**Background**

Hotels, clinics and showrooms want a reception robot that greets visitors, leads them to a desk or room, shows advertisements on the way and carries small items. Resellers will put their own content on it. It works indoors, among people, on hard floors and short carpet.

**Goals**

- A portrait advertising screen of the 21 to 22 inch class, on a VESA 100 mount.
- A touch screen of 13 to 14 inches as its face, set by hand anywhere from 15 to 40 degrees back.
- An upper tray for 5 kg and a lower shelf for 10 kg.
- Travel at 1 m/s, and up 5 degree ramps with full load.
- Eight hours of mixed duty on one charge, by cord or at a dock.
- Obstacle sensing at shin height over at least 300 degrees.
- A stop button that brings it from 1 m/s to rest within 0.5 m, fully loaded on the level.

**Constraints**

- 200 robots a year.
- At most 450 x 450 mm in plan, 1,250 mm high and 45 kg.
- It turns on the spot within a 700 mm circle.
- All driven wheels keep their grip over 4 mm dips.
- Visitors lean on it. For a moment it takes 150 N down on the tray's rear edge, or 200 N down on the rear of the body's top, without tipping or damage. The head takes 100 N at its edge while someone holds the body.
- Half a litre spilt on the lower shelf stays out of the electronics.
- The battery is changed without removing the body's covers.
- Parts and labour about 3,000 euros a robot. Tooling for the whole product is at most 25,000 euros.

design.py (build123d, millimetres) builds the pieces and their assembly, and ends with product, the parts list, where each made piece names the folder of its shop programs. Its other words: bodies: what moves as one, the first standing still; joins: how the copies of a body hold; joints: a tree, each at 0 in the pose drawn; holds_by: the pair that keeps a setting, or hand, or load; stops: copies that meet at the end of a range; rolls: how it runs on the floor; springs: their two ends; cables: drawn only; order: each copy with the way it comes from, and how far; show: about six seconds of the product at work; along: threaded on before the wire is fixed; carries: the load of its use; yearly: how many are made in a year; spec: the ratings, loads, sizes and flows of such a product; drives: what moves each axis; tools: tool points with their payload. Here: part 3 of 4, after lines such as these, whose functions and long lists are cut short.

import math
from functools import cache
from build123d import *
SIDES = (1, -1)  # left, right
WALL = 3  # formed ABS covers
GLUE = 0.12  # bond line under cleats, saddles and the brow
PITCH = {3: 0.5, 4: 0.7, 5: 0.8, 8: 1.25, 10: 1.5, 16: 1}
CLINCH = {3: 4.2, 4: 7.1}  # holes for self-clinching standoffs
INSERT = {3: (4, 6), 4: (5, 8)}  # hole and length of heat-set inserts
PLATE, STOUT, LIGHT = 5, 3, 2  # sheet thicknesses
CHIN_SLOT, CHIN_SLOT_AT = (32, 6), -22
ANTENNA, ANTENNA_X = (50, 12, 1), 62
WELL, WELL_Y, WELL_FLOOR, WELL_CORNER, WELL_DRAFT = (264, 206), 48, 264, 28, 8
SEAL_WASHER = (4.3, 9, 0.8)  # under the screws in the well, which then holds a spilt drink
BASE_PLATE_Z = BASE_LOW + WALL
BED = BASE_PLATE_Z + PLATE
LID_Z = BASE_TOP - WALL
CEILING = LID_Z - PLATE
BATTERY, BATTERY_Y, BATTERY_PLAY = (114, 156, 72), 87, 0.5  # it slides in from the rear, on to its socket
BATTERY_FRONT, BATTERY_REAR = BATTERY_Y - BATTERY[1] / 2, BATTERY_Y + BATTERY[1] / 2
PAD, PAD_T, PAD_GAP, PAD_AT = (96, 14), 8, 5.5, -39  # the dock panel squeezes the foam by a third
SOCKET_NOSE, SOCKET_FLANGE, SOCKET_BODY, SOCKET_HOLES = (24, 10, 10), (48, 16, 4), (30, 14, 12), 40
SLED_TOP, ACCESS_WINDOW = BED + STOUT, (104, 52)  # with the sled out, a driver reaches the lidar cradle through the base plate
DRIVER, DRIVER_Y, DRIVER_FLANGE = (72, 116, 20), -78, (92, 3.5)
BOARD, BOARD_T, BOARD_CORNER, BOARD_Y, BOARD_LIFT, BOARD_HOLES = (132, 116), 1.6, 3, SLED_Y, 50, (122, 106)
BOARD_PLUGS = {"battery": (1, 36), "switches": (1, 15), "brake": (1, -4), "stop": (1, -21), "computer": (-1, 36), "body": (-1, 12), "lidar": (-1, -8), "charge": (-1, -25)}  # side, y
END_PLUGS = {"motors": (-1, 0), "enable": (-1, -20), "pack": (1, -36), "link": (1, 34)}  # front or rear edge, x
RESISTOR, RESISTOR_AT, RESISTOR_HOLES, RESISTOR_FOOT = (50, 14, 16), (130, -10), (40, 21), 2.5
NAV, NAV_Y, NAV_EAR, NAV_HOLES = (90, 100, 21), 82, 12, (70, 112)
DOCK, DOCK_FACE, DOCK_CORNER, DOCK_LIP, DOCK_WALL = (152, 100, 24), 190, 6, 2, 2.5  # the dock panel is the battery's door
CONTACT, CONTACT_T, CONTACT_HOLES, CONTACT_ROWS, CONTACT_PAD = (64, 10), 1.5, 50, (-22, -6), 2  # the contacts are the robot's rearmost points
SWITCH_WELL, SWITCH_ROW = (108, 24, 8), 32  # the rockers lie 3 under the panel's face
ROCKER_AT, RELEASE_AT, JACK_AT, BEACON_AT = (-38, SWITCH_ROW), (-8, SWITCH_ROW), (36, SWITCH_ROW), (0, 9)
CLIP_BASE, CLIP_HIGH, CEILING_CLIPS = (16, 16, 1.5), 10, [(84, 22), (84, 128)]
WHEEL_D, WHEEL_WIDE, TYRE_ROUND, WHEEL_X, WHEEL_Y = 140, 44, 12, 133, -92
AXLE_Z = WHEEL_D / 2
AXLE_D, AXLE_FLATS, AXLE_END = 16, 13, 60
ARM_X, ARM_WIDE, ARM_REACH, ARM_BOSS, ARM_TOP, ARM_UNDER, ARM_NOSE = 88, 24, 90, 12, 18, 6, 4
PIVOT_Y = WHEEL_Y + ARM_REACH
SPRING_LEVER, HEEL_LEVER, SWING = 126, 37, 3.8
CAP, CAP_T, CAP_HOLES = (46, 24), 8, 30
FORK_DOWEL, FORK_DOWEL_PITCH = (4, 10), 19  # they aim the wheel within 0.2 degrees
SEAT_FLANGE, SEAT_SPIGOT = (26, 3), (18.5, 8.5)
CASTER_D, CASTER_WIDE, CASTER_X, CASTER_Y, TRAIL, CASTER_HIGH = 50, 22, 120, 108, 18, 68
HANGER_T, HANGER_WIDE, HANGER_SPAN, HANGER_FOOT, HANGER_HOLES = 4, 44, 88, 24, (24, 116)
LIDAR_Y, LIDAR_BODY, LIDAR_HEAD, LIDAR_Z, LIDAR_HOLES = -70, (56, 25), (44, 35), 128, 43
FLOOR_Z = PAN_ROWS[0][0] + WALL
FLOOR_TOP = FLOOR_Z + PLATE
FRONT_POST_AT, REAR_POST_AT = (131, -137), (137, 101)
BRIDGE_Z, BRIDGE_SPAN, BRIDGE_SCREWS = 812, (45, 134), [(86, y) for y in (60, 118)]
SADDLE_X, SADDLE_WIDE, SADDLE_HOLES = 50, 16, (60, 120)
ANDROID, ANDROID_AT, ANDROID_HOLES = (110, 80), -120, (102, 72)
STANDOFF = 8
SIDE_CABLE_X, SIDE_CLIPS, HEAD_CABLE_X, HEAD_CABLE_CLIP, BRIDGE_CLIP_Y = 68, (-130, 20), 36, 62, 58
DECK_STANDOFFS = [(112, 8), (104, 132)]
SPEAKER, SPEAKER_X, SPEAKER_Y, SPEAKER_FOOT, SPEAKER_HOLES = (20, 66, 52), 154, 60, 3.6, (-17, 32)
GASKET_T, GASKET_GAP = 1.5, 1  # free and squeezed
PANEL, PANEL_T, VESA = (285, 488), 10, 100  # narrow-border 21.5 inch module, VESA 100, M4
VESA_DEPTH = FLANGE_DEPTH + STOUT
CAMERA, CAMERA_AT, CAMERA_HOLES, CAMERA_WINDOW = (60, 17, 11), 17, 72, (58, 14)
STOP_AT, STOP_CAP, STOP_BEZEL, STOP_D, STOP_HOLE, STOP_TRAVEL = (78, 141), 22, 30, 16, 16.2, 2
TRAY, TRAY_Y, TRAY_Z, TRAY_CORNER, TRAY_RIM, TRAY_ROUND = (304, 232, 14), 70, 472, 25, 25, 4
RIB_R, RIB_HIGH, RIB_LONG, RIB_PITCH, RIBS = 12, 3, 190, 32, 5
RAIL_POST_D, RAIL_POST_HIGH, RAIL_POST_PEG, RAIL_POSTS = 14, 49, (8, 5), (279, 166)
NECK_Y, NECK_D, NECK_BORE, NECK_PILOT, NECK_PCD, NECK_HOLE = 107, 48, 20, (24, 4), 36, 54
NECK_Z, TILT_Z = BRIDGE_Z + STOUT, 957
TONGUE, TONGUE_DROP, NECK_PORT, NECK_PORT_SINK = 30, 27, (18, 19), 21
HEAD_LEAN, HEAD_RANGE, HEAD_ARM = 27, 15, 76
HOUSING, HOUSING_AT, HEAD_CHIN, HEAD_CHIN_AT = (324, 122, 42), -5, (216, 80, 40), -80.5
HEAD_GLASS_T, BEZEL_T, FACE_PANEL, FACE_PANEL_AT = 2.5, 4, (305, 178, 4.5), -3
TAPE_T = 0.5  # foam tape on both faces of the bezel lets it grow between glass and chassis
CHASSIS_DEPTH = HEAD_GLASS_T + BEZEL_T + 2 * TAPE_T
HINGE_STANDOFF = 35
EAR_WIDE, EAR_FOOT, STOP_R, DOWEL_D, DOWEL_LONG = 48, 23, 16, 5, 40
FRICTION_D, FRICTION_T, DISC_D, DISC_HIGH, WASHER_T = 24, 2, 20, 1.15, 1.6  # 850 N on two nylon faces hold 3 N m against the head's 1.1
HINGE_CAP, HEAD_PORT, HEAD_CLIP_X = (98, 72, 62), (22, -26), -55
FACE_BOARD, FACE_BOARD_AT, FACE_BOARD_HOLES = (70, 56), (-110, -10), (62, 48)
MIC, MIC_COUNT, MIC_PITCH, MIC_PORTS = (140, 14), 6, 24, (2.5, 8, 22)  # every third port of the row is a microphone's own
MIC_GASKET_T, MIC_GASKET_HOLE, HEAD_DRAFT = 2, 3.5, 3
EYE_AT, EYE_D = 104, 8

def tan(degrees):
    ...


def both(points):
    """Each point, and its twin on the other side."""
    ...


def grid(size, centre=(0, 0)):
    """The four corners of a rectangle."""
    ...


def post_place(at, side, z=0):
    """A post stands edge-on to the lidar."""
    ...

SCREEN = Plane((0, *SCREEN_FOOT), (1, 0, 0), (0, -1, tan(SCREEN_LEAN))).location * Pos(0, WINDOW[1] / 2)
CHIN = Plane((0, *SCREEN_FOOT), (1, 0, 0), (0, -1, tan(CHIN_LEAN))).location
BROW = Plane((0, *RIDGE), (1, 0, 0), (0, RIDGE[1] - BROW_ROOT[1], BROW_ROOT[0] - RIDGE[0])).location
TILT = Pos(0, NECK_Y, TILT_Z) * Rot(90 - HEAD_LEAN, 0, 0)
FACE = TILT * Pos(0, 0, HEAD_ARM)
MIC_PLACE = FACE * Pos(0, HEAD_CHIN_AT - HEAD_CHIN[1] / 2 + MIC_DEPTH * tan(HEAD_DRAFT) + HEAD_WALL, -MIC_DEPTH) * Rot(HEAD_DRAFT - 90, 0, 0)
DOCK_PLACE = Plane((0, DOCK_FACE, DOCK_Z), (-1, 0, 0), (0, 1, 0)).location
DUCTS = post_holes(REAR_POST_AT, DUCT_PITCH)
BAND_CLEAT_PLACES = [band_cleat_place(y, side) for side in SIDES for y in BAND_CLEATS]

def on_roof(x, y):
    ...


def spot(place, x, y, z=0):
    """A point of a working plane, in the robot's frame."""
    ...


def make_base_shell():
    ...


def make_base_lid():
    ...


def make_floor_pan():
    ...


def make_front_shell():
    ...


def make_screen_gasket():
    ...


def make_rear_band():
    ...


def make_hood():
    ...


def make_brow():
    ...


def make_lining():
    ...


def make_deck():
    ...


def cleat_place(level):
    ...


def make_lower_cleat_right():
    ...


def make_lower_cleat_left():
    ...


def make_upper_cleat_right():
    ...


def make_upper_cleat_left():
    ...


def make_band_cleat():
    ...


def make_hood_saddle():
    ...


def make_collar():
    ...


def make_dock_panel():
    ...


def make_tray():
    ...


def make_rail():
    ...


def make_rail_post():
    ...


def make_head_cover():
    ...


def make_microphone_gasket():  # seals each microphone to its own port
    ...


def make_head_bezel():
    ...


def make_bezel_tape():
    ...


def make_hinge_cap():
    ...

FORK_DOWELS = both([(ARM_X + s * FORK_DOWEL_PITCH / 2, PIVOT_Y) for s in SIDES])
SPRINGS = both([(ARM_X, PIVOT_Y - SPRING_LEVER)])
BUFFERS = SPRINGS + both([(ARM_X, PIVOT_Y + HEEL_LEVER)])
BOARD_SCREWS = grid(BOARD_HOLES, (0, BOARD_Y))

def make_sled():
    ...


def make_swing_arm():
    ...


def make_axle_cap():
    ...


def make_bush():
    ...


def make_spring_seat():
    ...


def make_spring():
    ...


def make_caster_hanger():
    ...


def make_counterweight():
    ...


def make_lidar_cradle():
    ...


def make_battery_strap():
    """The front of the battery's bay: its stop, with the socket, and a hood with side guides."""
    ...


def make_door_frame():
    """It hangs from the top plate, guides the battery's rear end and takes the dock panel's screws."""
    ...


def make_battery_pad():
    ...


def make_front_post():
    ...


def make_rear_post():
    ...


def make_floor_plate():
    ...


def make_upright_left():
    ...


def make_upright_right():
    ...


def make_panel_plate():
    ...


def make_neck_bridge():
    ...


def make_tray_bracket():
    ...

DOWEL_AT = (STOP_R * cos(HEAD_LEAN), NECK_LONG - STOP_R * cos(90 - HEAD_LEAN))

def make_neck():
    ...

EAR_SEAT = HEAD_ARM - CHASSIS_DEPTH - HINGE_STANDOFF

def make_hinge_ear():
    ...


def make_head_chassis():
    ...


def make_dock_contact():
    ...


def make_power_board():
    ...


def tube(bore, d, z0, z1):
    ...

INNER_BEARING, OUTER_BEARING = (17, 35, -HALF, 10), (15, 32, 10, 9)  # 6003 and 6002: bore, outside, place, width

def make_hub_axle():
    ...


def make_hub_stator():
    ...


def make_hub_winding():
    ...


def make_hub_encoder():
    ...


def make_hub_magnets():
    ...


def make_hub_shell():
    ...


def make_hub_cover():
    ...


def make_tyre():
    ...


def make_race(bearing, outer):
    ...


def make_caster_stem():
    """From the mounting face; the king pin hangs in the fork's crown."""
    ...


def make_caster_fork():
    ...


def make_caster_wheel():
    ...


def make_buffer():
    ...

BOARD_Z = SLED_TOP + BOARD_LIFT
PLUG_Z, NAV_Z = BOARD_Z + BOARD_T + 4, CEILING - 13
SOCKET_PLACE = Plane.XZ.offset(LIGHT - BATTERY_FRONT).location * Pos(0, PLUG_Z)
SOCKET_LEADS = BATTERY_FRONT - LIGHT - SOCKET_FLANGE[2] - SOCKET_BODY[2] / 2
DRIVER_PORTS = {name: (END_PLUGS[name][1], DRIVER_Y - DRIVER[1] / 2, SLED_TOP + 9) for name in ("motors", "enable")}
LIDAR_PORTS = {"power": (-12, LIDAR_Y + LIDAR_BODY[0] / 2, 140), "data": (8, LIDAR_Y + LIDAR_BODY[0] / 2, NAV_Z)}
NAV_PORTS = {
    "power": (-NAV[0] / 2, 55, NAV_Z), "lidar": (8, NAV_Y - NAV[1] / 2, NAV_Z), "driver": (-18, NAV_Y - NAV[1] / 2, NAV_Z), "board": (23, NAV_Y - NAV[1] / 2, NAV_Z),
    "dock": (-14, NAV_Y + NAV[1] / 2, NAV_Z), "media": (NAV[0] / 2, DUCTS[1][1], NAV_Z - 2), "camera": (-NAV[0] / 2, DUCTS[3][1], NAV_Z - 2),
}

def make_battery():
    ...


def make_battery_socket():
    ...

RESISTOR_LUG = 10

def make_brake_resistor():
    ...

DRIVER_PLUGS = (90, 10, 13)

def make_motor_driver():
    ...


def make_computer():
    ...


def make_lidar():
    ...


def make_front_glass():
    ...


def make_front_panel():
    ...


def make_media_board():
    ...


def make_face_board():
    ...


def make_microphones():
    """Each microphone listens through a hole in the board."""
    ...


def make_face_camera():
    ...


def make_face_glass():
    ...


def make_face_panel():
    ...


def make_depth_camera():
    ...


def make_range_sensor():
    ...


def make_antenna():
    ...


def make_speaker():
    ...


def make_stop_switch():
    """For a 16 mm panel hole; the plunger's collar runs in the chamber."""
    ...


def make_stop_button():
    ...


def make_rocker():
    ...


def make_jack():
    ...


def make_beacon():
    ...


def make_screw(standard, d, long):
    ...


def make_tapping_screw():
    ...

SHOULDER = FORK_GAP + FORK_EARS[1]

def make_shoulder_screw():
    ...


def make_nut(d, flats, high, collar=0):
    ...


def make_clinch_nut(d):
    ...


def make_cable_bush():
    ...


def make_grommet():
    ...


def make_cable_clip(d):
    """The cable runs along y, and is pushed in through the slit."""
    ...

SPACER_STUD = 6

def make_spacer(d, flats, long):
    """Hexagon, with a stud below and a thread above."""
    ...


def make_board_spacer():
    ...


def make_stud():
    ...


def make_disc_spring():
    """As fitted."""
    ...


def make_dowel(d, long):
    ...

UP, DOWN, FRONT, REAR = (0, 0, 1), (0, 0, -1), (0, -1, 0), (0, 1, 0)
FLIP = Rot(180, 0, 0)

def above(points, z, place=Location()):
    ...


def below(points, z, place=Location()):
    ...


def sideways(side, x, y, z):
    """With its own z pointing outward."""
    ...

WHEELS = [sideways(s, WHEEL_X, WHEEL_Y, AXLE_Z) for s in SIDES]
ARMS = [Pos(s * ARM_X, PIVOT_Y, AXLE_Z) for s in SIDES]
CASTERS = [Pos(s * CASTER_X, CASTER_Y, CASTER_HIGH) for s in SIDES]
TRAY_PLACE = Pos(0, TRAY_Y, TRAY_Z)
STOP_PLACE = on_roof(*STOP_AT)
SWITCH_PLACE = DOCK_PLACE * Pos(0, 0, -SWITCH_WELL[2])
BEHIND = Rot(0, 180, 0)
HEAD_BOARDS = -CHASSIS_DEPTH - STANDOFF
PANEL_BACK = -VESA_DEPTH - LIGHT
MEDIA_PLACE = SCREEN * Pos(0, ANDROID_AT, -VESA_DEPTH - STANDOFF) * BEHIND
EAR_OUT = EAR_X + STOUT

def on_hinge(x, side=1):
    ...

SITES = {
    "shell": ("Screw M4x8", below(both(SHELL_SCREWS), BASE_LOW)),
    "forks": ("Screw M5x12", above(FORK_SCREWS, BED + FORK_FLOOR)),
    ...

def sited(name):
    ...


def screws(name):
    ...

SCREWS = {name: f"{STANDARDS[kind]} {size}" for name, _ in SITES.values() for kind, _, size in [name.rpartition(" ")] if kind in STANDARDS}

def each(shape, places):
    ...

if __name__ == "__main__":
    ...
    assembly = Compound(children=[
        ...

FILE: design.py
        *each(make_dowel(*FORK_DOWEL), above(FORK_DOWELS, BASE_PLATE_Z)),  # Fork dowel
        *each(make_swing_arm(), ARMS),  # Swing arm
        *each(make_bush(), [arm * sideways(-s, -ARM_WIDE / 2, 0, 0) for arm in ARMS for s in SIDES]),  # Bush
        *each(make_axle_cap(), [arm * Pos(0, -ARM_REACH, -AXLE_FLATS / 2 - CAP_T) for arm in ARMS]),  # Axle cap
        *each(make_spring_seat(), above(SPRINGS, AXLE_Z + ARM_NOSE) + below(SPRINGS, CEILING)),  # Spring seat
        *each(make_spring(), above(SPRINGS, AXLE_Z + ARM_NOSE + SEAT_FLANGE[1])),  # Spring
        *each(make_buffer(), above(BUFFERS, BED)),  # Buffer
        *each(make_hub_axle(), WHEELS),  # Hub axle
        *each(make_hub_stator(), WHEELS),  # Hub stator
        *each(make_hub_winding(), WHEELS),  # Hub winding
        *each(make_hub_encoder(), WHEELS),  # Hub encoder
        *each(make_race(INNER_BEARING, False), WHEELS),  # Hub bearing 6003 inner
        *each(make_race(OUTER_BEARING, False), WHEELS),  # Hub bearing 6002 inner
        *each(make_race(INNER_BEARING, True), WHEELS),  # Hub bearing 6003 outer
        *each(make_race(OUTER_BEARING, True), WHEELS),  # Hub bearing 6002 outer
        *each(make_hub_magnets(), WHEELS),  # Hub magnets
        *each(make_hub_shell(), WHEELS),  # Hub shell
        *each(make_hub_cover(), WHEELS),  # Hub cover
        *each(make_tyre(), WHEELS),  # Tyre
        *each(make_caster_hanger(), CASTERS),  # Caster hanger
        *each(make_counterweight(), [place * Pos(0, 0, HANGER_T) * FLIP for place in CASTERS]),  # Counterweight
        *each(make_caster_stem(), CASTERS),  # Caster stem
        *each(make_caster_fork(), CASTERS),  # Caster fork
        *each(make_caster_wheel(), [sideways(s, CASTER_X, CASTER_Y + TRAIL, CASTER_D / 2) for s in SIDES]),  # Caster wheel
        *each(make_nut(10, 16, 8.4, 11.4), [place * Pos(0, 0, HANGER_T) for place in CASTERS]),  # Lock nut M10
        Pos(0, BATTERY_Y, BED) * make_battery(),  # Battery-1
        DOCK_PLACE * Pos(0, PAD_AT, BATTERY_REAR + PAD_GAP - PAD_T - DOCK_FACE) * make_battery_pad(),  # Battery pad-1
        Pos(0, BATTERY_FRONT, BED) * make_battery_strap(),  # Battery strap-1
        SOCKET_PLACE * make_battery_socket(),  # Battery socket-1
        Location() * make_door_frame(),  # Door frame-1
        Pos(0, 0, BED) * make_sled(),  # Sled-1
        Pos(0, DRIVER_Y, SLED_TOP) * make_motor_driver(),  # Motor driver-1
        Pos(*RESISTOR_AT, CEILING) * make_brake_resistor(),  # Brake resistor-1
        *each(make_board_spacer(), above(BOARD_SCREWS, SLED_TOP)),  # Board spacer
        Pos(0, BOARD_Y, BOARD_Z) * make_power_board(),  # Power board-1
        Pos(0, NAV_Y, CEILING) * make_computer(),  # Navigation computer-1
        Pos(0, LIDAR_Y, LIDAR_Z - LIGHT) * make_lidar_cradle(),  # Lidar cradle-1
        Pos(0, LIDAR_Y, LIDAR_Z) * make_lidar(),  # Lidar-1
        Location() * make_base_shell(),  # Base shell-1
        Pos(0, 0, LID_Z) * make_base_lid(),  # Base lid-1
        DOCK_PLACE * make_dock_panel(),  # Dock panel-1
        *each(make_dock_contact(), above([(0, y) for y in CONTACT_ROWS], CONTACT_PAD, DOCK_PLACE)),  # Dock contact
        SWITCH_PLACE * Pos(*ROCKER_AT) * make_rocker(),  # Main switch-1
        SWITCH_PLACE * Pos(*RELEASE_AT) * make_rocker(),  # Release switch-1
        SWITCH_PLACE * Pos(*JACK_AT) * make_jack(),  # Charging socket-1
        SWITCH_PLACE * Pos(*JACK_AT, -WALL) * FLIP * make_nut(8, 13, 4),  # Socket nut-1
        DOCK_PLACE * Pos(*BEACON_AT) * make_beacon(),  # Dock sensor-1
        *each(make_front_post(), [post_place(FRONT_POST_AT, s, LID_Z) for s in SIDES]),  # Front post
        *each(make_rear_post(), [post_place(REAR_POST_AT, s, LID_Z) for s in SIDES]),  # Rear post
        Location() * make_floor_pan(),  # Floor pan-1
        Pos(0, 0, FLOOR_Z) * make_floor_plate(),  # Floor plate-1
        Location() * make_upright_left(),  # Upright left-1
        Location() * make_upright_right(),  # Upright right-1
        SCREEN * Pos(0, 0, PANEL_BACK) * make_panel_plate(),  # Panel plate-1
        Pos(0, 0, BRIDGE_Z) * make_neck_bridge(),  # Neck bridge-1
        Pos(0, 0, TRAY_Z) * make_tray_bracket(),  # Tray bracket-1
        MEDIA_PLACE * make_media_board(),  # Media board-1
        SCREEN * make_front_panel(),  # Front panel-1
        SCREEN * make_front_glass(),  # Front glass-1
        SCREEN * Pos(0, 0, -WALL - GASKET_T) * make_screen_gasket(),  # Screen gasket-1
        *each(make_speaker(), [Pos(s * SPEAKER_X, SPEAKER_Y, FLOOR_TOP) * Rot(0, 0, 90 - s * 90) for s in SIDES]),  # Speaker
        Location() * make_front_shell(),  # Front shell-1
        cleat_place(0) * make_lower_cleat_left(),  # Lower cleat left-1
        cleat_place(0) * make_lower_cleat_right(),  # Lower cleat right-1
        cleat_place(1) * make_upper_cleat_left(),  # Upper cleat left-1
        cleat_place(1) * make_upper_cleat_right(),  # Upper cleat right-1
        CHIN * Pos(0, CHIN_SLOT_AT, -WALL - GLUE) * make_range_sensor(),  # Range sensor-1
        *each(make_antenna(), above(both([(ANTENNA_X, CHIN_SLOT_AT)]), -WALL - GLUE, CHIN)),  # Antenna
        Location() * make_rear_band(),  # Rear band-1
        *each(make_band_cleat(), BAND_CLEAT_PLACES),  # Band cleat
        *each(make_spacer(4, 7, WELL_FLOOR - WALL - FLOOR_TOP), above(both(DECK_STANDOFFS), FLOOR_TOP)),  # Deck spacer
        Location() * make_deck(),  # Deck-1
        Location() * make_lining(),  # Lining-1
        Location() * make_hood(),  # Hood-1
        *each(make_hood_saddle(), above(both([(SADDLE_X, 0)]), NECK_Z)),  # Hood saddle
        BROW * make_brow(),  # Brow-1
        BROW * Pos(0, CAMERA_AT, WALL) * make_depth_camera(),  # Depth camera-1
        on_roof(0, NECK_Y) * make_collar(),  # Collar-1
        STOP_PLACE * make_stop_switch(),  # Stop switch-1
        STOP_PLACE * make_stop_button(),  # Stop button-1
        STOP_PLACE * Pos(0, 0, -WALL) * FLIP * make_nut(STOP_D, 19, 3),  # Stop nut-1

        TRAY_PLACE * make_tray(),  # Tray-1
        *each(make_rail_post(), above(grid(RAIL_POSTS), TRAY[2], TRAY_PLACE)),  # Rail post
        TRAY_PLACE * Pos(0, 0, TRAY[2] + RAIL_POST_HIGH) * make_rail(),  # Rail-1
        Pos(0, NECK_Y, NECK_Z) * make_neck(),  # Neck-1
        sideways(1, -DOWEL_LONG / 2, NECK_Y + DOWEL_AT[0], NECK_Z + DOWEL_AT[1]) * make_dowel(DOWEL_D, DOWEL_LONG),  # Stop pin-1
        *each(tube(8.4, FRICTION_D, 0, FRICTION_T), [on_hinge(TONGUE / 2, s) for s in SIDES]),  # Friction washer
        *each(make_hinge_ear(), [TILT, TILT * Rot(0, 0, 180)]),  # Hinge ear
        *each(make_disc_spring(), [on_hinge(EAR_OUT, s) for s in SIDES]),  # Disc spring
        *each(tube(8.4, 16, 0, WASHER_T), [on_hinge(EAR_OUT + DISC_HIGH, s) for s in SIDES]),  # Washer M8
        on_hinge(EAR_OUT + DISC_HIGH + WASHER_T, -1) * make_screw("ISO4762", 8, 60),  # Hinge bolt-1
        on_hinge(EAR_OUT + DISC_HIGH + WASHER_T) * make_nut(8, 13, 6.8, 9.2),  # Lock nut M8-1
        TILT * Pos(0, 0, EAR_SEAT) * make_hinge_cap(),  # Hinge cap-1
        FACE * make_head_cover(),  # Head cover-1
        FACE * Pos(0, HEAD_PORT[1], -HOUSING[2]) * make_grommet(),  # Grommet-1
        FACE * Pos(0, 0, -CHASSIS_DEPTH - LIGHT) * make_head_chassis(),  # Head chassis-1
        FACE * Pos(0, 0, TAPE_T - CHASSIS_DEPTH) * make_head_bezel(),  # Head bezel-1
        *each(make_bezel_tape(), [FACE * Pos(0, 0, -depth) for depth in (CHASSIS_DEPTH, HEAD_GLASS_T + TAPE_T)]),  # Bezel tape
        FACE * make_face_glass(),  # Face glass-1
        FACE * Pos(0, FACE_PANEL_AT, -HEAD_GLASS_T) * make_face_panel(),  # Face panel-1
        FACE * Pos(0, EYE_AT, -CHASSIS_DEPTH - LIGHT) * make_face_camera(),  # Face camera-1
        FACE * Pos(*FACE_BOARD_AT, HEAD_BOARDS) * BEHIND * make_face_board(),  # Face board-1
        MIC_PLACE * make_microphone_gasket(),  # Microphone gasket-1
        MIC_PLACE * Pos(0, 0, MIC_GASKET_T) * make_microphones(),  # Microphones-1
        *screws("Screw M3x5"),  # Screw M3x5
        *screws("Screw M3x6"),  # Screw M3x6
        *screws("Screw M4x6"),  # Screw M4x6
        *screws("Screw M4x8"),  # Screw M4x8
        *screws("Screw M4x10"),  # Screw M4x10
        *screws("Screw M4x12"),  # Screw M4x12
        *screws("Screw M4x16"),  # Screw M4x16
        *screws("Screw M4x20"),  # Screw M4x20
        *screws("Screw M5x8"),  # Screw M5x8
        *screws("Screw M5x12"),  # Screw M5x12
        *screws("Screw M5x16"),  # Screw M5x16
        *screws("Cap screw M5x30"),  # Cap screw M5x30
        *screws("Cap screw M5x55"),  # Cap screw M5x55
        *screws("Countersunk screw M3x8"),  # Countersunk screw M3x8
        *screws("Countersunk screw M4x10"),  # Countersunk screw M4x10
        *screws("Countersunk screw M5x12"),  # Countersunk screw M5x12
        *screws("Countersunk screw M5x16"),  # Countersunk screw M5x16
        *each(make_shoulder_screw(), sited("Pivot screw")),  # Pivot screw
        *each(make_tapping_screw(), sited("Tapping screw")),  # Tapping screw
        *each(make_nut(3, 5.5, 2.4, 4), sited("Lock nut M3")),  # Lock nut M3
        *each(make_clinch_nut(4), sited("Clinch nut M4")),  # Clinch nut M4
        *each(make_clinch_nut(5), sited("Clinch nut M5")),  # Clinch nut M5
        *each(make_cable_bush(), sited("Cable bush")),  # Cable bush
        *each(make_cable_clip(4), sited("Small cable clip")),  # Small cable clip
        *each(make_cable_clip(5), sited("Large cable clip")),  # Large cable clip
        *each(tube(3, INSERT[3][0], -INSERT[3][1], 0), sited("Insert M3")),  # Insert M3
        *each(tube(4, INSERT[4][0], -INSERT[4][1], 0), sited("Insert M4")),  # Insert M4
        *each(make_stud(), sited("Stud M3x12")),  # Stud M3x12
        *each(tube(*SEAL_WASHER[:2], 0, SEAL_WASHER[2]), sited("Sealing washer")),  # Sealing washer
        *each(tube(3, CLINCH[3], 0, STANDOFF), sited("Standoff M3x8")),  # Standoff M3x8
        *each(tube(4, CLINCH[4], 0, HINGE_STANDOFF), sited("Standoff M4x35")),  # Standoff M4x35
    ])


def named(piece, *numbers):
    return [f"{piece}-{n}" for n in numbers or (1,)]


def at_site(*sites):
    """The copies at these fastenings."""
    count, names = {}, {}
    for site, (part, places) in SITES.items():
        first = count.get(part, 0)
        count[part] = first + len(places)
        names[site] = named(part, *range(first + 1, count[part] + 1))
    return [name for site in sites for name in names[site]]


def way(place, sign=1):
    return list(Plane(place).z_dir * sign)


def put(copies, direction=UP, travel=60):
    return {"put": [copies] if isinstance(copies, str) else copies, "from": list(direction), "travel": travel}


def fasten(site, sign=1, travel=20):
    """Steps that drive a fastening's copies in along their axes."""
    by_way = {}
    for name, place in zip(at_site(site), SITES[site][1]):
        by_way.setdefault(tuple(round(v, 5) for v in way(place, sign)), []).append(name)
    return [put(names, direction, travel) for direction, names in by_way.items()]


def group(name, first, *steps):
    return {"group": name, "steps": [{"put": [first] if isinstance(first, str) else first}, *steps]}


def made(name, material, finish):
    return {name: {"folder": name.lower().replace(" ", "_"), "material": material, "finish": finish}}


def bought(what, material, finish, grams, *threads):
    return {"bought": what, "material": material, "finish": finish, "grams": grams, **({"threads": list(threads)} if threads else {})}


def thread(male, d, z0, z1, at=(0, 0)):
    return {"male": male, "d": d, "pitch": PITCH[d], "from": [*at, z0], "to": [*at, z1]}


def cable(d, finish, *corners, bodies=("frame", "frame"), change=1):
    """A cable through corners, each turned at three diameters' radius; from corner number change on it rides on the second body."""
    spots, through = [Vector(c) for c in corners], []
    for k, p in enumerate(spots):
        before = (p - spots[k - 1]).normalized() if k else None
        after = (spots[k + 1] - p).normalized() if k < len(spots) - 1 else None
        reach = 3.3 * d * tan(before.get_angle(after) / 2) if before and after else 0
        points = [(p - before * reach, before), (p + after * reach, after)] if reach > 0.5 else [(p, before or after)]
        through += [[bodies[k >= change], [round(v, 2) for v in q], [round(v, 4) for v in heading]] for q, heading in points]
    return {"d": d, "finish": finish, "through": through}


def plug(name, out=0, rise=0):
    """At a plug of the power board, or out from it."""
    side, y = BOARD_PLUGS[name]
    return (side * (BOARD[0] / 2 + out), BOARD_Y + y, PLUG_Z + rise)


def end_plug(name, out=0):
    """At a plug in the power board's front or rear edge, or out from it."""
    end, x = END_PLUGS[name]
    return (x, BOARD_Y + end * (BOARD[1] / 2 + out), PLUG_Z)


def to_driver(name, out):
    """Round the front of the power board and down to the motor driver."""
    x, y, _ = end_plug(name, out)
    return [end_plug(name, -4), end_plug(name, out), (x, y, DRIVER_PORTS[name][2]), DRIVER_PORTS[name]]


def duct(k, low):
    """Up one of the two lanes in each rear post."""
    return [(*DUCTS[k], low), (*DUCTS[k], UNDER_DECK)]


def to_dock(name, at, depth):
    """From a plug of the power board through the clips under the top plate to the dock panel."""
    side, y = BOARD_PLUGS[name]
    x, z, behind = side * CEILING_CLIPS[0][0], CEILING - CLIP_HIGH, 39
    return [plug(name), plug(name, x * side - BOARD[0] / 2), (x, BOARD_Y + y, z), (x, DOCK_FACE - behind, z), at_dock(at, behind), at_dock(at, depth)]


def behind_screen(x, s, depth=CLIP_HIGH - PANEL_BACK):
    return spot(SCREEN, x, s, -depth)


def in_head(x, y, depth):
    return spot(FACE, x, y, -depth)


def at_dock(at, depth):
    return spot(DOCK_PLACE, *at, -depth)


BLACK, WHITE, GREY = "#1d1d1f plastic", "#f2f2f2 plastic", "#8a8a8c paint"
STEEL, S355, DC01, ALUMINIUM = "mild steel S235", "structural steel S355", "steel DC01", "aluminium 6061-T6"
MOTOR = "brushless hub motor 5.5 inch 24 V 150 W, direct drive, 3.5 Nm rated, 10 Nm peak, 0.75 Nm/A, 0.7 ohm, Hall sensors and 1024 line encoder"
CASTER = "swivel castor 50 mm, ball race, polyurethane tread, M10 stem, 40 kg"
STOP = "stop switch 16 mm, latching push button, two normally closed contacts, 30 V 3 A"
FIXED_HUB = ["Hub axle", "Hub stator", "Hub winding", "Hub encoder", "Hub bearing 6003 inner", "Hub bearing 6002 inner"]
TURNING_HUB = ["Hub shell", "Hub magnets", "Hub cover", "Tyre", "Hub bearing 6003 outer", "Hub bearing 6002 outer"]
HANDS = [("left", 1, 1), ("right", -1, 2)]  # name, side, copy number
CLEATS = ["Lower cleat right-1", "Upper cleat right-1", "Lower cleat left-1", "Upper cleat left-1"]
HINGE_STACK = ["Washer M8", "Disc spring", "Hinge ear", "Friction washer"]
CLIP_SEATS = [(["ceiling clips"], "Top plate-1"), (["side clips", "plate clip"], "Panel plate-1"), (["bridge clip"], "Neck bridge-1"), (["head clip"], "Head chassis-1")]
FORWARD, BACKWARD = way(FACE), way(FACE, -1)
MEDIA_LOW, MEDIA_TOP, MEDIA_DEPTH = ANDROID_AT - ANDROID[1] / 2, ANDROID_AT + ANDROID[1] / 2, VESA_DEPTH + STANDOFF + BOARD_T + 4
UNDER_DECK = FLOOR_TOP + 28
DRIVER_END, DRIVER_PORT_Z = DRIVER_Y + DRIVER[1] / 2, SLED_TOP + DRIVER[2] + 6


def numbered(pieces, n):
    return [f"{piece}-{n}" for piece in pieces]


def to_media(x):
    return [(x, -60, UNDER_DECK), behind_screen(x, -285, MEDIA_DEPTH), behind_screen(x, MEDIA_LOW, MEDIA_DEPTH)]


def up_side(side, top):
    x = side * SIDE_CABLE_X
    return [(x, -60, UNDER_DECK), behind_screen(x, -285), behind_screen(x, top)]


def through_neck():
    """From the media board to the face board; what hangs free between the two last clips lets the head tilt."""
    x, clip_z, depth = HEAD_CABLE_X, BRIDGE_Z - CLIP_HIGH, CHASSIS_DEPTH + LIGHT + CLIP_HIGH
    body = [behind_screen(x, MEDIA_TOP, MEDIA_DEPTH), behind_screen(x, -30), behind_screen(x, 272), (0, 30, clip_z), (0, 72, clip_z), (0, NECK_Y, clip_z - 9), (0, NECK_Y, 830), (0, NECK_Y + 2, TILT_Z - 28)]
    return cable(5, "black plastic", *body, in_head(0, HEAD_PORT[1], HOUSING[2] + 6), in_head(0, HEAD_PORT[1], depth), in_head(FACE_BOARD_AT[0] + FACE_BOARD[0] / 2, HEAD_PORT[1], depth), bodies=("frame", "head"), change=len(body))


def drive_unit(name, side, n):
    return group(
        f"{name} drive", f"Swing arm-{n}",
        put(f"Bush-{2 * n - 1}", (1, 0, 0), 15), put(f"Bush-{2 * n}", (-1, 0, 0), 15),
        put(f"Spring seat-{n}"), *fasten(f"{name} seat"),
        put(numbered(FIXED_HUB + TURNING_HUB, n), (side, 0, 0), 40), put(f"Axle cap-{n}", DOWN, 20), *fasten(f"{name} clamp", travel=35),
    )


def caster_unit(name, n):
    return group(
        f"{name} hanger", f"Caster hanger-{n}",
        *fasten(f"{name} hanger nuts"), put(f"Counterweight-{n}", UP, 90), *fasten(f"{name} weight"),
        put(numbered(["Caster stem", "Caster fork", "Caster wheel"], n), DOWN, 25), put(f"Lock nut M10-{n}", UP, 90),
    )


product = {
    "name": "Reception robot with two screens",
    "yearly": 200,
    "pieces": {
        **{k: v for name in ("Base shell", "Base lid", "Floor pan", "Front shell", "Rear band", "Hood", "Head cover", "Head bezel") for k, v in made(name, "ABS", BLACK).items()},
        **{k: v for name in ("Lining", "Deck", "Rail", "Rail post") for k, v in made(name, "ABS", WHITE).items()},
        **made("Tray", "ABS", "#ff6a10 plastic"),
        **{k: v for name in ("Brow", "Collar", "Hinge cap", "Dock panel", "Band cleat", "Hood saddle", *(c[:-2] for c in CLEATS)) for k, v in made(name, "PA12", BLACK).items()},
        **{k: v for name in ("Base plate", "Top plate", "Sled", "Door frame", "Axle cap", "Caster hanger", "Counterweight", "Floor plate", "Upright left", "Upright right", "Hinge ear") for k, v in made(name, STEEL, "zinc steel").items()},
        **{k: v for name in ("Lidar cradle", "Battery strap", "Panel plate") for k, v in made(name, DC01, "zinc steel").items()},
        **made("Neck bridge", S355, "zinc steel"),
        **made("Tray bracket", S355, GREY),
        **{k: v for name in ("Pillar", "Pivot fork", "Swing arm", "Head chassis") for k, v in made(name, ALUMINIUM, "aluminium").items()},
        **{k: v for name in ("Front post", "Rear post", "Neck") for k, v in made(name, ALUMINIUM, "#1d1d1f anodised aluminium").items()},
        **made("Bush", "acetal (POM)", "white plastic"),
        **made("Spring seat", "acetal (POM)", "white plastic"),
        **made("Spring", "spring steel", "blackened steel"),
        **{k: v for name in ("Battery pad", "Screen gasket", "Microphone gasket", "Bezel tape") for k, v in made(name, "foam", "black foam").items()},
        **made("Dock contact", "brass C260", "nickel"),
        **made("Power board", "FR4", "green plastic"),
        "Hub axle": bought(MOTOR, "steel", "steel", 110),
        "Hub stator": bought(MOTOR, "steel", "steel", 520),
        "Hub winding": bought(MOTOR, "copper", "copper", 300),
        "Hub encoder": bought(MOTOR, "FR4", "green plastic", 15),
        "Hub bearing 6003 inner": bought(MOTOR, "steel", "steel", 12),
        "Hub bearing 6002 inner": bought(MOTOR, "steel", "steel", 9),
        "Hub bearing 6003 outer": bought(MOTOR, "steel", "steel", 27),
        "Hub bearing 6002 outer": bought(MOTOR, "steel", "steel", 21),
        "Hub magnets": bought(MOTOR, "steel", "blackened steel", 230),
        "Hub shell": bought(MOTOR, "aluminium", "#1d1d1f paint", 360),
        "Hub cover": bought(MOTOR, "aluminium", "#1d1d1f paint", 110),
        "Tyre": bought(MOTOR, "rubber", "black rubber", 260),
        "Caster stem": bought(CASTER, "steel", "zinc steel", 50, thread(True, 10, 0, 16)),
        "Caster fork": bought(CASTER, "steel", "blackened steel", 90),
        "Caster wheel": bought(CASTER, "TPU", BLACK, 45),
        "Buffer": bought("rubber buffer 15 x 10, its M4 stud cut to 5", "rubber", "black rubber", 4, thread(True, 4, 0, -PLATE)),
        "Battery": bought("lithium-ion battery pack 7S6P 25.9 V 20.8 Ah, 30 A, slide-in, with protection board, thermistor and SMBus gauge", "PVC", "#2458b8 plastic", 2600),
        "Battery socket": bought("blind-mate battery socket with floating nose, 2 poles 30 A and 4 signal pins, with leads", "PA6", "black plastic", 18),
        "Brake resistor": bought("aluminium-housed wirewound resistor 1.5 ohm 50 W", "aluminium", "#c8a030 anodised aluminium", 30),
        "Motor driver": bought("two-channel servo motor driver 24 V, 15 A a channel, 30 A peak, CAN, own logic supply, stop input with short-circuit brake", "aluminium", "#3a3a3c paint", 330),
        "Navigation computer": bought("fanless navigation computer 12 V 10 W with inertial sensor, Wi-Fi, CAN and serial port", "aluminium", "aluminium", 320),
        "Lidar": bought("360 degree time-of-flight lidar 5 V 2 W, 905 nm, 25 m", "PC", "#101012 plastic", 120, *[thread(False, 3, 0, 6, at) for at in grid([LIDAR_HOLES] * 2)]),
        "Media board": bought("Android computer board 12 V 8 W with heat sink and 2 x 5 W amplifier", "FR4", "green plastic", 110),
        "Front panel": bought("21.5 inch narrow-border LCD display module 285 x 488, 12 V 18 W, VESA 100", "aluminium", "aluminium", 1900, *[thread(False, 4, -VESA_DEPTH, 9 - VESA_DEPTH, at) for at in grid((VESA, VESA))]),
        "Front glass": bought("toughened cover glass 282 x 498 x 2", "glass", "#3a20b0 paint", 700),
        "Face panel": bought("13.3 inch LCD touch display 12 V 5 W", "aluminium", "#050506 plastic", 290),
        "Face glass": bought("toughened cover glass 329 x 245 x 2.5", "glass", "#050506 paint", 495),
        "Face board": bought("display controller board 12 V 2 W with USB hub", "FR4", "green plastic", 30),
        "Face camera": bought("USB camera module 5 V 1 W", "FR4", "green plastic", 6),
        "Microphones": bought("linear array of six bottom-port microphones, USB 5 V 0.5 W", "FR4", "green plastic", 14),
        "Depth camera": bought("depth camera USB 5 V 2 W", "aluminium", "#050506 plastic", 25),
        "Range sensor": bought("time-of-flight range sensor 5 V 0.2 W", "PC", "#050506 plastic", 5),
        "Antenna": bought("self-adhesive Wi-Fi and 4G antenna with coaxial lead", "FR4", "black plastic", 2),
        "Dock sensor": bought("infrared docking sensor 5 V 0.1 W", "PC", "#300808 plastic", 2),
        "Speaker": bought("boxed speaker 8 ohm 5 W", "ABS", "#101012 plastic", 75),
        "Stop switch": bought(STOP, "PA6", "#101012 plastic", 12, thread(True, STOP_D, 0, -20)),
        "Stop button": bought(STOP, "PC", "#ff4a10 plastic", 3),
        "Stop nut": bought("panel nut M16x1", "brass", "nickel", 3, thread(False, STOP_D, 0, 3)),
        "Main switch": {"bought": "SWITCH rocker"},
        "Release switch": {"bought": "SWITCH rocker"},
        "Charging socket": {"bought": "JACK 5.5x2.1"},
        "Socket nut": {"bought": "ISO4035 M8x1"},
        "Board spacer": bought("hexagon spacer M3 x 50, female at both ends", "brass", "brass", 10, thread(False, 3, 0, 10), thread(False, 3, BOARD_LIFT, BOARD_LIFT - 10)),
        "Deck spacer": bought("hexagon spacer M4 x 60, male and female", "steel", "zinc steel", 19, thread(True, 4, 0, -SPACER_STUD), thread(False, 4, 60, 50)),
        "Pivot screw": bought("shoulder screw ISO 7379 10 x 35, M8", "steel", "blackened steel", 36, thread(True, 8, -SHOULDER, -SHOULDER - 13)),
        "Disc spring": bought("disc spring DIN 2093 20 x 8.2 x 0.9, 850 N as fitted", "spring steel", "blackened steel", 2),
        "Hinge bolt": {"bought": "ISO4762 M8x60"},
        "Stop pin": bought("hardened dowel pin ISO 8734 type A, 5 m6 x 40", "steel", "steel", 6.1),
        "Fork dowel": {"bought": "ISO2338 4x10"},
        "Sealing washer": {"bought": "NYLON M4"},
        "Stud M3x12": {"bought": "STUD M3x12"},
        "Friction washer": bought("nylon washer DIN 9021, 8.4 x 24 x 2", "PA6", "white plastic", 0.9),
        "Washer M8": {"bought": "ISO7089 M8"},
        "Lock nut M8": {"bought": "ISO7040 M8"},
        "Lock nut M10": {"bought": "ISO7040 M10"},
        "Lock nut M3": {"bought": "ISO10511 M3"},
        "Tapping screw": {"bought": "TAPPING 2.9x9.5"},
        "Clinch nut M4": {"bought": "CLINCH M4"},
        "Clinch nut M5": {"bought": "CLINCH M5"},
        "Cable bush": bought("oval nylon snap-in cable grommet for a 25 x 12 slot", "PA6", "black plastic", 1),
        "Grommet": bought("open rubber grommet for a 22 mm hole, bore 16", "rubber", "black rubber", 2),
        "Small cable clip": bought("self-adhesive nylon cable clip for 4 mm", "PA6", "black plastic", 0.7),
        "Large cable clip": bought("self-adhesive nylon cable clip for 5 mm", "PA6", "black plastic", 0.8),
        "Insert M3": {"bought": "INSERT M3x6"},
        "Insert M4": {"bought": "INSERT M4x8"},
        "Standoff M3x8": {"bought": "STANDOFF M3x8"},
        "Standoff M4x35": {"bought": "STANDOFF M4x35"},
        # Screws come with a nylon locking patch, as does the pivot screw
        **{name: {"bought": standard, **({"finish": "blackened steel"} if "M3" in name or "M4" in name else {})} for name, standard in SCREWS.items()},
    },
    "bodies": {
        "frame": ["Base plate-1"],
        **{f"{name} arm": numbered(["Swing arm", "Axle cap", "Spring seat", *FIXED_HUB], n) + named("Bush", 2 * n - 1, 2 * n) + at_site(f"{name} clamp", f"{name} seat") for name, _, n in HANDS},
        **{f"{name} wheel": numbered(TURNING_HUB, n) for name, _, n in HANDS},
        **{f"{name} caster": named("Caster fork", n) for name, _, n in HANDS},
        **{f"{name} caster wheel": named("Caster wheel", n) for name, _, n in HANDS},
        "button": ["Stop button-1"],
        "head": numbered(["Head cover", "Head chassis", "Head bezel", "Face glass", "Face panel", "Face camera", "Face board", "Microphones", "Microphone gasket", "Hinge cap", "Hinge bolt", "Lock nut M8", "Grommet"], 1)
        + [name for piece in ("Hinge ear", "Washer M8", "Disc spring", "Friction washer", "Bezel tape") for name in named(piece, 1, 2)]
        + at_site("head standoffs", "hinge standoffs", "head boards", "head cover", "ears", "hinge cap", "head clip"),
    },
    "joins": [
        *[[f"Bush-{k}", f"Swing arm-{(k + 1) // 2}", "press"] for k in range(1, 5)],
        *[[f"Hub axle-{n}", f"{piece}-{n}", "clamp"] for n in (1, 2) for piece in ("Swing arm", "Axle cap")],
        *[[name, "Base plate-1", "press"] for name in named("Fork dowel", 1, 2, 3, 4)],
        ["Battery pad-1", "Dock panel-1", "glue"],
        *[[name, "Dock panel-1", "snap"] for name in ("Main switch-1", "Release switch-1")],
        ["Dock sensor-1", "Dock panel-1", "glue"],
        *[[name, cleat_copy, "press"] for site in ("cleat inserts", "small cleat inserts") for name, cleat_copy in zip(at_site(site), CLEATS)],
        *[[name, f"Dock contact-{k % 2 + 1}", "press"] for k, name in enumerate(at_site("contacts"))],
        *[[name, f"Hood saddle-{k // 2 + 1}", "press"] for k, name in enumerate(at_site("saddle inserts"))],
        *[[name, f"Hood saddle-{n}", "press"] for n, name in enumerate(at_site("leg inserts"), 1)],
        *[[name, f"Upright {hand}-1", "press"] for hand, _, _ in HANDS for name in at_site(f"{hand} bridge nuts")],
        *[[name, f"Caster hanger-{n}", "press"] for hand, _, n in HANDS for name in at_site(f"{hand} hanger nuts")],
        *[[name, "Battery strap-1", "press"] for name in at_site("strap nuts")],
        *[[name, "Tray bracket-1", "press"] for name in at_site("bracket nuts", "tray nuts")],
        *[[name, sheet, "snap"] for site, sheet in (("lower bushes", "Top plate-1"), ("upper bushes", "Floor plate-1")) for name in at_site(site)],
        *[[name, "Panel plate-1", "press"] for name in at_site("media standoffs")],
        *[[name, "Head chassis-1", "press"] for name in at_site("head standoffs", "hinge standoffs")],
        # Cleats and saddles are screwed to the frame first, which is their jig; each cover is set on them with 0.5 shims in its seams, and bonded with
        # gap-filling methacrylate. Glass, gaskets, sensors and clips are held by acrylic tape
        *[[name, "Front shell-1", "glue"] for name in (*CLEATS, "Range sensor-1", *named("Antenna", 1, 2))],
        *[[name, "Rear band-1", "glue"] for name in named("Band cleat", 1, 2, 3, 4)],
        *[[name, "Hood-1", "glue"] for name in ("Hood saddle-1", "Hood saddle-2", "Brow-1", "Collar-1")],
        *[[name, "Rail-1", "glue"] for name in named("Rail post", 1, 2, 3, 4)],
        ["Front glass-1", "Front panel-1", "glue"],
        *[["Screen gasket-1", name, "glue"] for name in ("Front shell-1", "Front glass-1")],
        *[["Microphone gasket-1", name, "glue"] for name in ("Head cover-1", "Microphones-1")],
        *[[name, "Face glass-1", "glue"] for name in ("Face panel-1", "Bezel tape-2")],
        *[[name, "Head bezel-1", "glue"] for name in named("Bezel tape", 1, 2)],
        *[[name, "Head chassis-1", "glue"] for name in ("Face camera-1", "Bezel tape-1")],
        *[[name, sheet, "glue"] for sites, sheet in CLIP_SEATS for name in at_site(*sites)],
        ["Grommet-1", "Head cover-1", "snap"],
        ["Stop pin-1", "Neck-1", "press"],
    ],
    "joints": [
        *[{"name": f"{name} suspension", "type": "hinge", "on": "frame", "moves": f"{name} arm", "at": [s * ARM_X, PIVOT_Y, AXLE_Z], "axis": [1, 0, 0], "range": [-SWING, SWING], "holds_by": "load"} for name, s, _ in HANDS],
        *[{"name": f"{name} drive", "type": "hinge", "on": f"{name} arm", "moves": f"{name} wheel", "at": [s * WHEEL_X, WHEEL_Y, AXLE_Z], "axis": [1, 0, 0]} for name, s, _ in HANDS],
        *[{"name": f"{name} swivel", "type": "hinge", "on": "frame", "moves": f"{name} caster", "at": [s * CASTER_X, CASTER_Y, CASTER_HIGH - 6], "axis": [0, 0, 1]} for name, s, _ in HANDS],
        *[{"name": f"{name} caster roll", "type": "hinge", "on": f"{name} caster", "moves": f"{name} caster wheel", "at": [s * CASTER_X, CASTER_Y + TRAIL, CASTER_D / 2], "axis": [1, 0, 0]} for name, s, _ in HANDS],
        {"name": "head tilt", "type": "hinge", "on": "frame", "moves": "head", "at": [0, NECK_Y, TILT_Z], "axis": [1, 0, 0], "range": [-HEAD_RANGE, HEAD_RANGE], "holds_by": ["Friction washer-1", "Neck-1"]},
        {"name": "stop", "type": "slide", "on": "frame", "moves": "button", "at": list(STOP_PLACE.position), "axis": way(STOP_PLACE), "range": [-STOP_TRAVEL, 0], "holds_by": ["Stop button-1", "Stop switch-1"]},
    ],
    "stops": [
        *[{"joint": f"{name} suspension", "at": sign * SWING, "between": [f"Swing arm-{n}", f"Buffer-{n + 1 - sign}"]} for name, _, n in HANDS for sign in SIDES],
        *[{"joint": "head tilt", "at": sign * HEAD_RANGE, "between": ["Hinge ear-1", "Stop pin-1"]} for sign in SIDES],
        *[{"joint": "stop", "at": at, "between": ["Stop button-1", "Stop switch-1"]} for at in (-STOP_TRAVEL, 0)],
    ],
    "springs": [{"copy": f"Spring-{n}", "from": [f"{name} arm", [*SPRINGS[n - 1], AXLE_Z + ARM_NOSE + SEAT_FLANGE[1]]], "to": ["frame", [*SPRINGS[n - 1], CEILING - SEAT_FLANGE[1]]]} for name, _, n in HANDS],
    # The controller keeps to 1 m/s, down ramps to 0.5 m/s, and to 0.5 m/s2: 2.8 N m a wheel with full load on 5 degrees. The peak is for climbing sills.
    "drives": [{"joint": f"{name} drive", "by": [f"Hub stator-{n}", f"Hub magnets-{n}"], "rated": 3.5, "peak": 10, "speed": 1200, "brake": False} for name, _, n in HANDS],
    "rolls": {"along": list(FRONT), "wheels": [[f"{name} {joint}", f"{piece}-{n}"] for joint, piece in (("drive", "Tyre"), ("caster roll", "Caster wheel")) for name, _, n in HANDS]},
    "tools": [{"on": "Tray-1", "at": [0, TRAY_Y, TRAY_Z + WALL + RIB_HIGH], "payload_kg": 5}, {"on": "Deck-1", "at": [0, WELL_Y, WELL_FLOOR], "payload_kg": 10}],
    "carries": [{"on": ["Tray-1"], "newtons": 50}, {"on": ["Deck-1"], "newtons": 100}],
    # Rails, all from the battery (25.9 V, 30 A) through its socket and the power board's 25 A fuse:
    #   motors, 25.9 V, 20 A peak: relays K2 and K1 in series, plug J2, motor driver, one cable to each hub (phases, Hall sensors, encoder).
    #     K1 closes first and fills the driver through 47 ohm (0.6 A); K2 follows after 0.3 s. From the driver's voltage the board's controller finds a welded contact at each start.
    #   stop, J4: the button's first contact feeds both relay coils, its second the driver's stop input (J9). The driver's logic stays on (25.9 V, 0.1 A, J9),
    #     brakes to rest in 0.3 m (0.4 with full load) and then shorts the windings. The relays stay open until a start is confirmed on the face screen, and while the charger's cord is in.
    #   brake, J10: without power K1 lays the 1.5 ohm 50 W resistor across the driver (54 N and 38 W at 1 m/s). The release switch (J3) opens this, to push the robot.
    #   12 V, 3.8 A: converter U1 behind the main switch (J3); J6 media board, which feeds both screens, speakers and head.
    #   12 V, 1 A: converter U3; J5 navigation computer, on a plug of another series than J6.  5 V, 0.5 A: converter U2; J7 lidar, and the board's controller U4.
    #   charge, 29.4 V, 4 A, J8: socket and dock contacts each have their own core, fuse, diodes and voltage sense, so that neither the battery nor one of them feeds the other.
    # Signals: the board's controller reads the battery's gauge (SMBus, J11) and reports charge, cord, dock and stop (serial, J12) to the navigation computer.
    #   That reads the driver (CAN), lidar, depth camera and dock sensor (USB), and talks to the media board (Ethernet);
    #   the media board takes the antennas and the range sensor, and through the neck the face board with its panel, camera and microphones (USB-C). No fan.
    # Each line is one sheathed cable with all its cores, and passes posts, neck and grommet with its plugs on; the head is closed with its lead plugged in.
    # The leads of the dock panel are long enough to lay it beside the opening; their spare length is left out
    "cables": [
        *[cable(7, "black rubber", (s * (WHEEL_X - AXLE_END), WHEEL_Y, AXLE_Z), (s * 32, WHEEL_Y, DRIVER_PORT_Z), (s * 32, DRIVER_END - DRIVER_PLUGS[1], DRIVER_PORT_Z), bodies=(f"{name} arm", "frame")) for name, s, _ in HANDS],
        cable(7, "red plastic", plug("battery"), plug("battery", 36), (BOARD[0] / 2 + 36, SOCKET_LEADS + 4, PLUG_Z), (SOCKET_BODY[0] / 2, SOCKET_LEADS, PLUG_Z)),
        cable(3, "grey plastic", end_plug("pack"), (END_PLUGS["pack"][1], SOCKET_LEADS, PLUG_Z), (-SOCKET_BODY[0] / 2, SOCKET_LEADS, PLUG_Z)),
        cable(7, "red plastic", *to_driver("motors", 36)),
        cable(3, "yellow plastic", *to_driver("enable", 22)),
        cable(3, "grey plastic", end_plug("link", -4), end_plug("link", 12), (*end_plug("link", 12)[:2], NAV_Z), (23, 16, NAV_Z), NAV_PORTS["board"]),
        *[cable(2.5, "black plastic", plug("brake", 0, s * 1.5), plug("brake", 28 + s * 2, s * 1.5), (98, -64, 124 + s * 2), (98, -30, 128), *lead, (RESISTOR_AT[0] + s * (RESISTOR[0] / 2 + RESISTOR_LUG - 2), RESISTOR_AT[1], CEILING - RESISTOR[2] / 2)) for s, lead in zip(SIDES, ([(104, -10, 122), (163, -10, 122)], [(97, -10, 128)]))],
        cable(4, "red plastic", *to_dock("switches", ROCKER_AT, 25)),
        cable(2.5, "black plastic", *[at_dock((x, SWITCH_ROW), depth) for x, depth in ((ROCKER_AT[0] + 3.5, 25), (ROCKER_AT[0] + 3.5, 36), (RELEASE_AT[0], 36), (RELEASE_AT[0], 25))]),
        cable(4, "red plastic", *to_dock("charge", JACK_AT, 21)),
        *[cable(2, finish, at_dock((JACK_AT[0], SWITCH_ROW - 2), 23), at_dock((JACK_AT[0] + s * 2, 12), 21), at_dock((CONTACT_HOLES / 2 + 7 + s * 2, y + 7), 20), at_dock((CONTACT_HOLES / 2, y), 17), at_dock((CONTACT_HOLES / 2, y), 8.5)) for s, y, finish in zip(SIDES, CONTACT_ROWS, ("black plastic", "red plastic"))],
        cable(4, "orange plastic", plug("computer"), plug("computer", 14), (-80, -12, 112), (-78, *NAV_PORTS["power"][1:]), NAV_PORTS["power"]),
        cable(3, "orange plastic", plug("lidar", -4), plug("lidar", 12, 4), (-74, -70, 140), (-62, -24, 140), (-12, -24, 140), LIDAR_PORTS["power"]),
        cable(3, "grey plastic", LIDAR_PORTS["data"], NAV_PORTS["lidar"]),
        cable(3, "grey plastic", (-42, DRIVER_END, DRIVER_PORT_Z), (-42, -10, DRIVER_PORT_Z), (-42, -10, NAV_Z - 3), (-18, 12, NAV_Z), NAV_PORTS["driver"]),
        cable(2.5, "grey plastic", at_dock(BEACON_AT, 9), at_dock(BEACON_AT, 18), (-14, DOCK_FACE - 18, 126), (-14, 150, NAV_Z - 3), NAV_PORTS["dock"]),
        cable(5, "orange plastic", plug("body"), plug("body", 26), (-89, DUCTS[2][1], 120), *duct(2, 120), (-60, 70, UNDER_DECK), *to_media(-30)),
        cable(4, "blue plastic", NAV_PORTS["media"], *duct(1, NAV_Z - 2), (40, 60, UNDER_DECK), *to_media(12)),
        cable(4, "yellow plastic", plug("stop", -4), plug("stop", 26), (90, -62, 118), (90, DUCTS[0][1], 122), *duct(0, 122), (SIDE_CABLE_X, 90, UNDER_DECK), *up_side(1, 272), (SIDE_CABLE_X, 30, NECK_Z + 4.5), (STOP_AT[0], 100, NECK_Z + 4.5), spot(STOP_PLACE, 0, -5.5, -25)),
        cable(4, "grey plastic", NAV_PORTS["camera"], *duct(3, NAV_Z - 2), (-SIDE_CABLE_X, 50, UNDER_DECK), *up_side(-1, 215), spot(BROW, -15, CAMERA_AT + 36, 12), spot(BROW, -15, CAMERA_AT + CAMERA[1] / 2, 10)),
        *[cable(2.5, "black plastic", (s * (SPEAKER_X - SPEAKER[0] / 2), 36, UNDER_DECK + 12), (s * 50, 36, UNDER_DECK + 12), *to_media(s * 40)) for s in SIDES],
        cable(2, "grey plastic", spot(CHIN, 0, CHIN_SLOT_AT, -9), spot(CHIN, 0, CHIN_SLOT_AT, -MEDIA_DEPTH), behind_screen(-8, MEDIA_LOW, MEDIA_DEPTH)),
        *[cable(1.4, "black plastic", spot(CHIN, s * (ANTENNA_X - 20), CHIN_SLOT_AT, -WALL - ANTENNA[2]), spot(CHIN, s * 21, CHIN_SLOT_AT, -MEDIA_DEPTH), behind_screen(s * 21, MEDIA_LOW, MEDIA_DEPTH)) for s in SIDES],
        cable(5, "grey plastic", behind_screen(0, MEDIA_TOP, MEDIA_DEPTH), behind_screen(0, -15, 29)),
        through_neck(),
        cable(1, "orange plastic", in_head(-110, 18, 19), in_head(-110, 42, 19), in_head(-110, 48, 7), bodies=("head", "head")),
        cable(2, "grey plastic", in_head(0, EYE_AT - 7, 12), in_head(0, 76, 12.5), in_head(-66, 76, 12.5), in_head(-72, 44, 12.5), in_head(-92, 32, 19), in_head(-92, 18, 19), bodies=("head", "head")),
        cable(3, "grey plastic", spot(MIC_PLACE, -2 * MIC_PITCH, 0, MIC_GASKET_T + BOARD_T + 4), in_head(-48, -72, 24), in_head(-92, -54, 19), in_head(-92, -38, 19), bodies=("head", "head")),
    ],
    "order": [
        {"put": ["Base plate-1"]},
        put(named("Fork dowel", 1, 2, 3, 4), UP, 15), put(named("Buffer", 1, 2, 3, 4)), put(named("Pivot fork", 1, 2)), *fasten("forks"),
        *[step for hand in HANDS for step in (drive_unit(*hand), put(f"@{hand[0]} drive", UP, 100))],
        *fasten("pivots", travel=55),
        group("battery stop", "Battery strap-1", *fasten("strap nuts"), put("Battery socket-1", FRONT, 20), *fasten("socket")), put("@battery stop"), *fasten("strap"),
        put(named("Pillar", 1, 2, 3, 4)), *fasten("pillar feet"), put(named("Spring", 1, 2)),
        group("lidar", "Lidar cradle-1", put("Lidar-1"), *fasten("lidar")),
        group(
            "top plate", "Top plate-1", *fasten("lower bushes"), *fasten("ceiling clips"),
            *[step for hand, _, n in HANDS for step in (caster_unit(hand, n), put(f"@{hand} hanger", DOWN, 20))],
            *fasten("hangers"),
            put(named("Spring seat", 3, 4), DOWN, 20), *fasten("upper seats"),
            put("@lidar", DOWN, 50), *fasten("cradle"), put("Navigation computer-1", DOWN, 20), *fasten("computer"),
            put("Brake resistor-1", DOWN, 20), *fasten("resistor"), put("Door frame-1", DOWN, 20), *fasten("door frame"),
        ),
        put("@top plate", UP, 160), *fasten("pillar heads"),
        group("sled", "Sled-1", put("Motor driver-1"), *fasten("driver"), put(named("Board spacer", 1, 2, 3, 4)), *fasten("spacers"), put("Power board-1"), *fasten("board")),
        put("@sled", FRONT, 175), *fasten("sled"),
        put("Base lid-1"), *fasten("lid"), put(named("Front post", 1, 2) + named("Rear post", 1, 2)),
        group("floor", "Floor plate-1", *fasten("upper bushes"), put("Floor pan-1", DOWN, 20), *fasten("pan")),
        put("@floor"), *fasten("posts", travel=55),
        *[step for hand, _, _ in HANDS for step in (group(f"{hand} upright", f"Upright {hand}-1", *fasten(f"{hand} bridge nuts")), put(f"@{hand} upright"))],
        *fasten("feet"), put("Neck bridge-1"), *fasten("bridge"), *fasten("bridge clip"),
        group("media", "Panel plate-1", *fasten("media standoffs", -1), *fasten("side clips"), *fasten("plate clip"), put("Media board-1", way(SCREEN, -1), 20), *fasten("media board")),
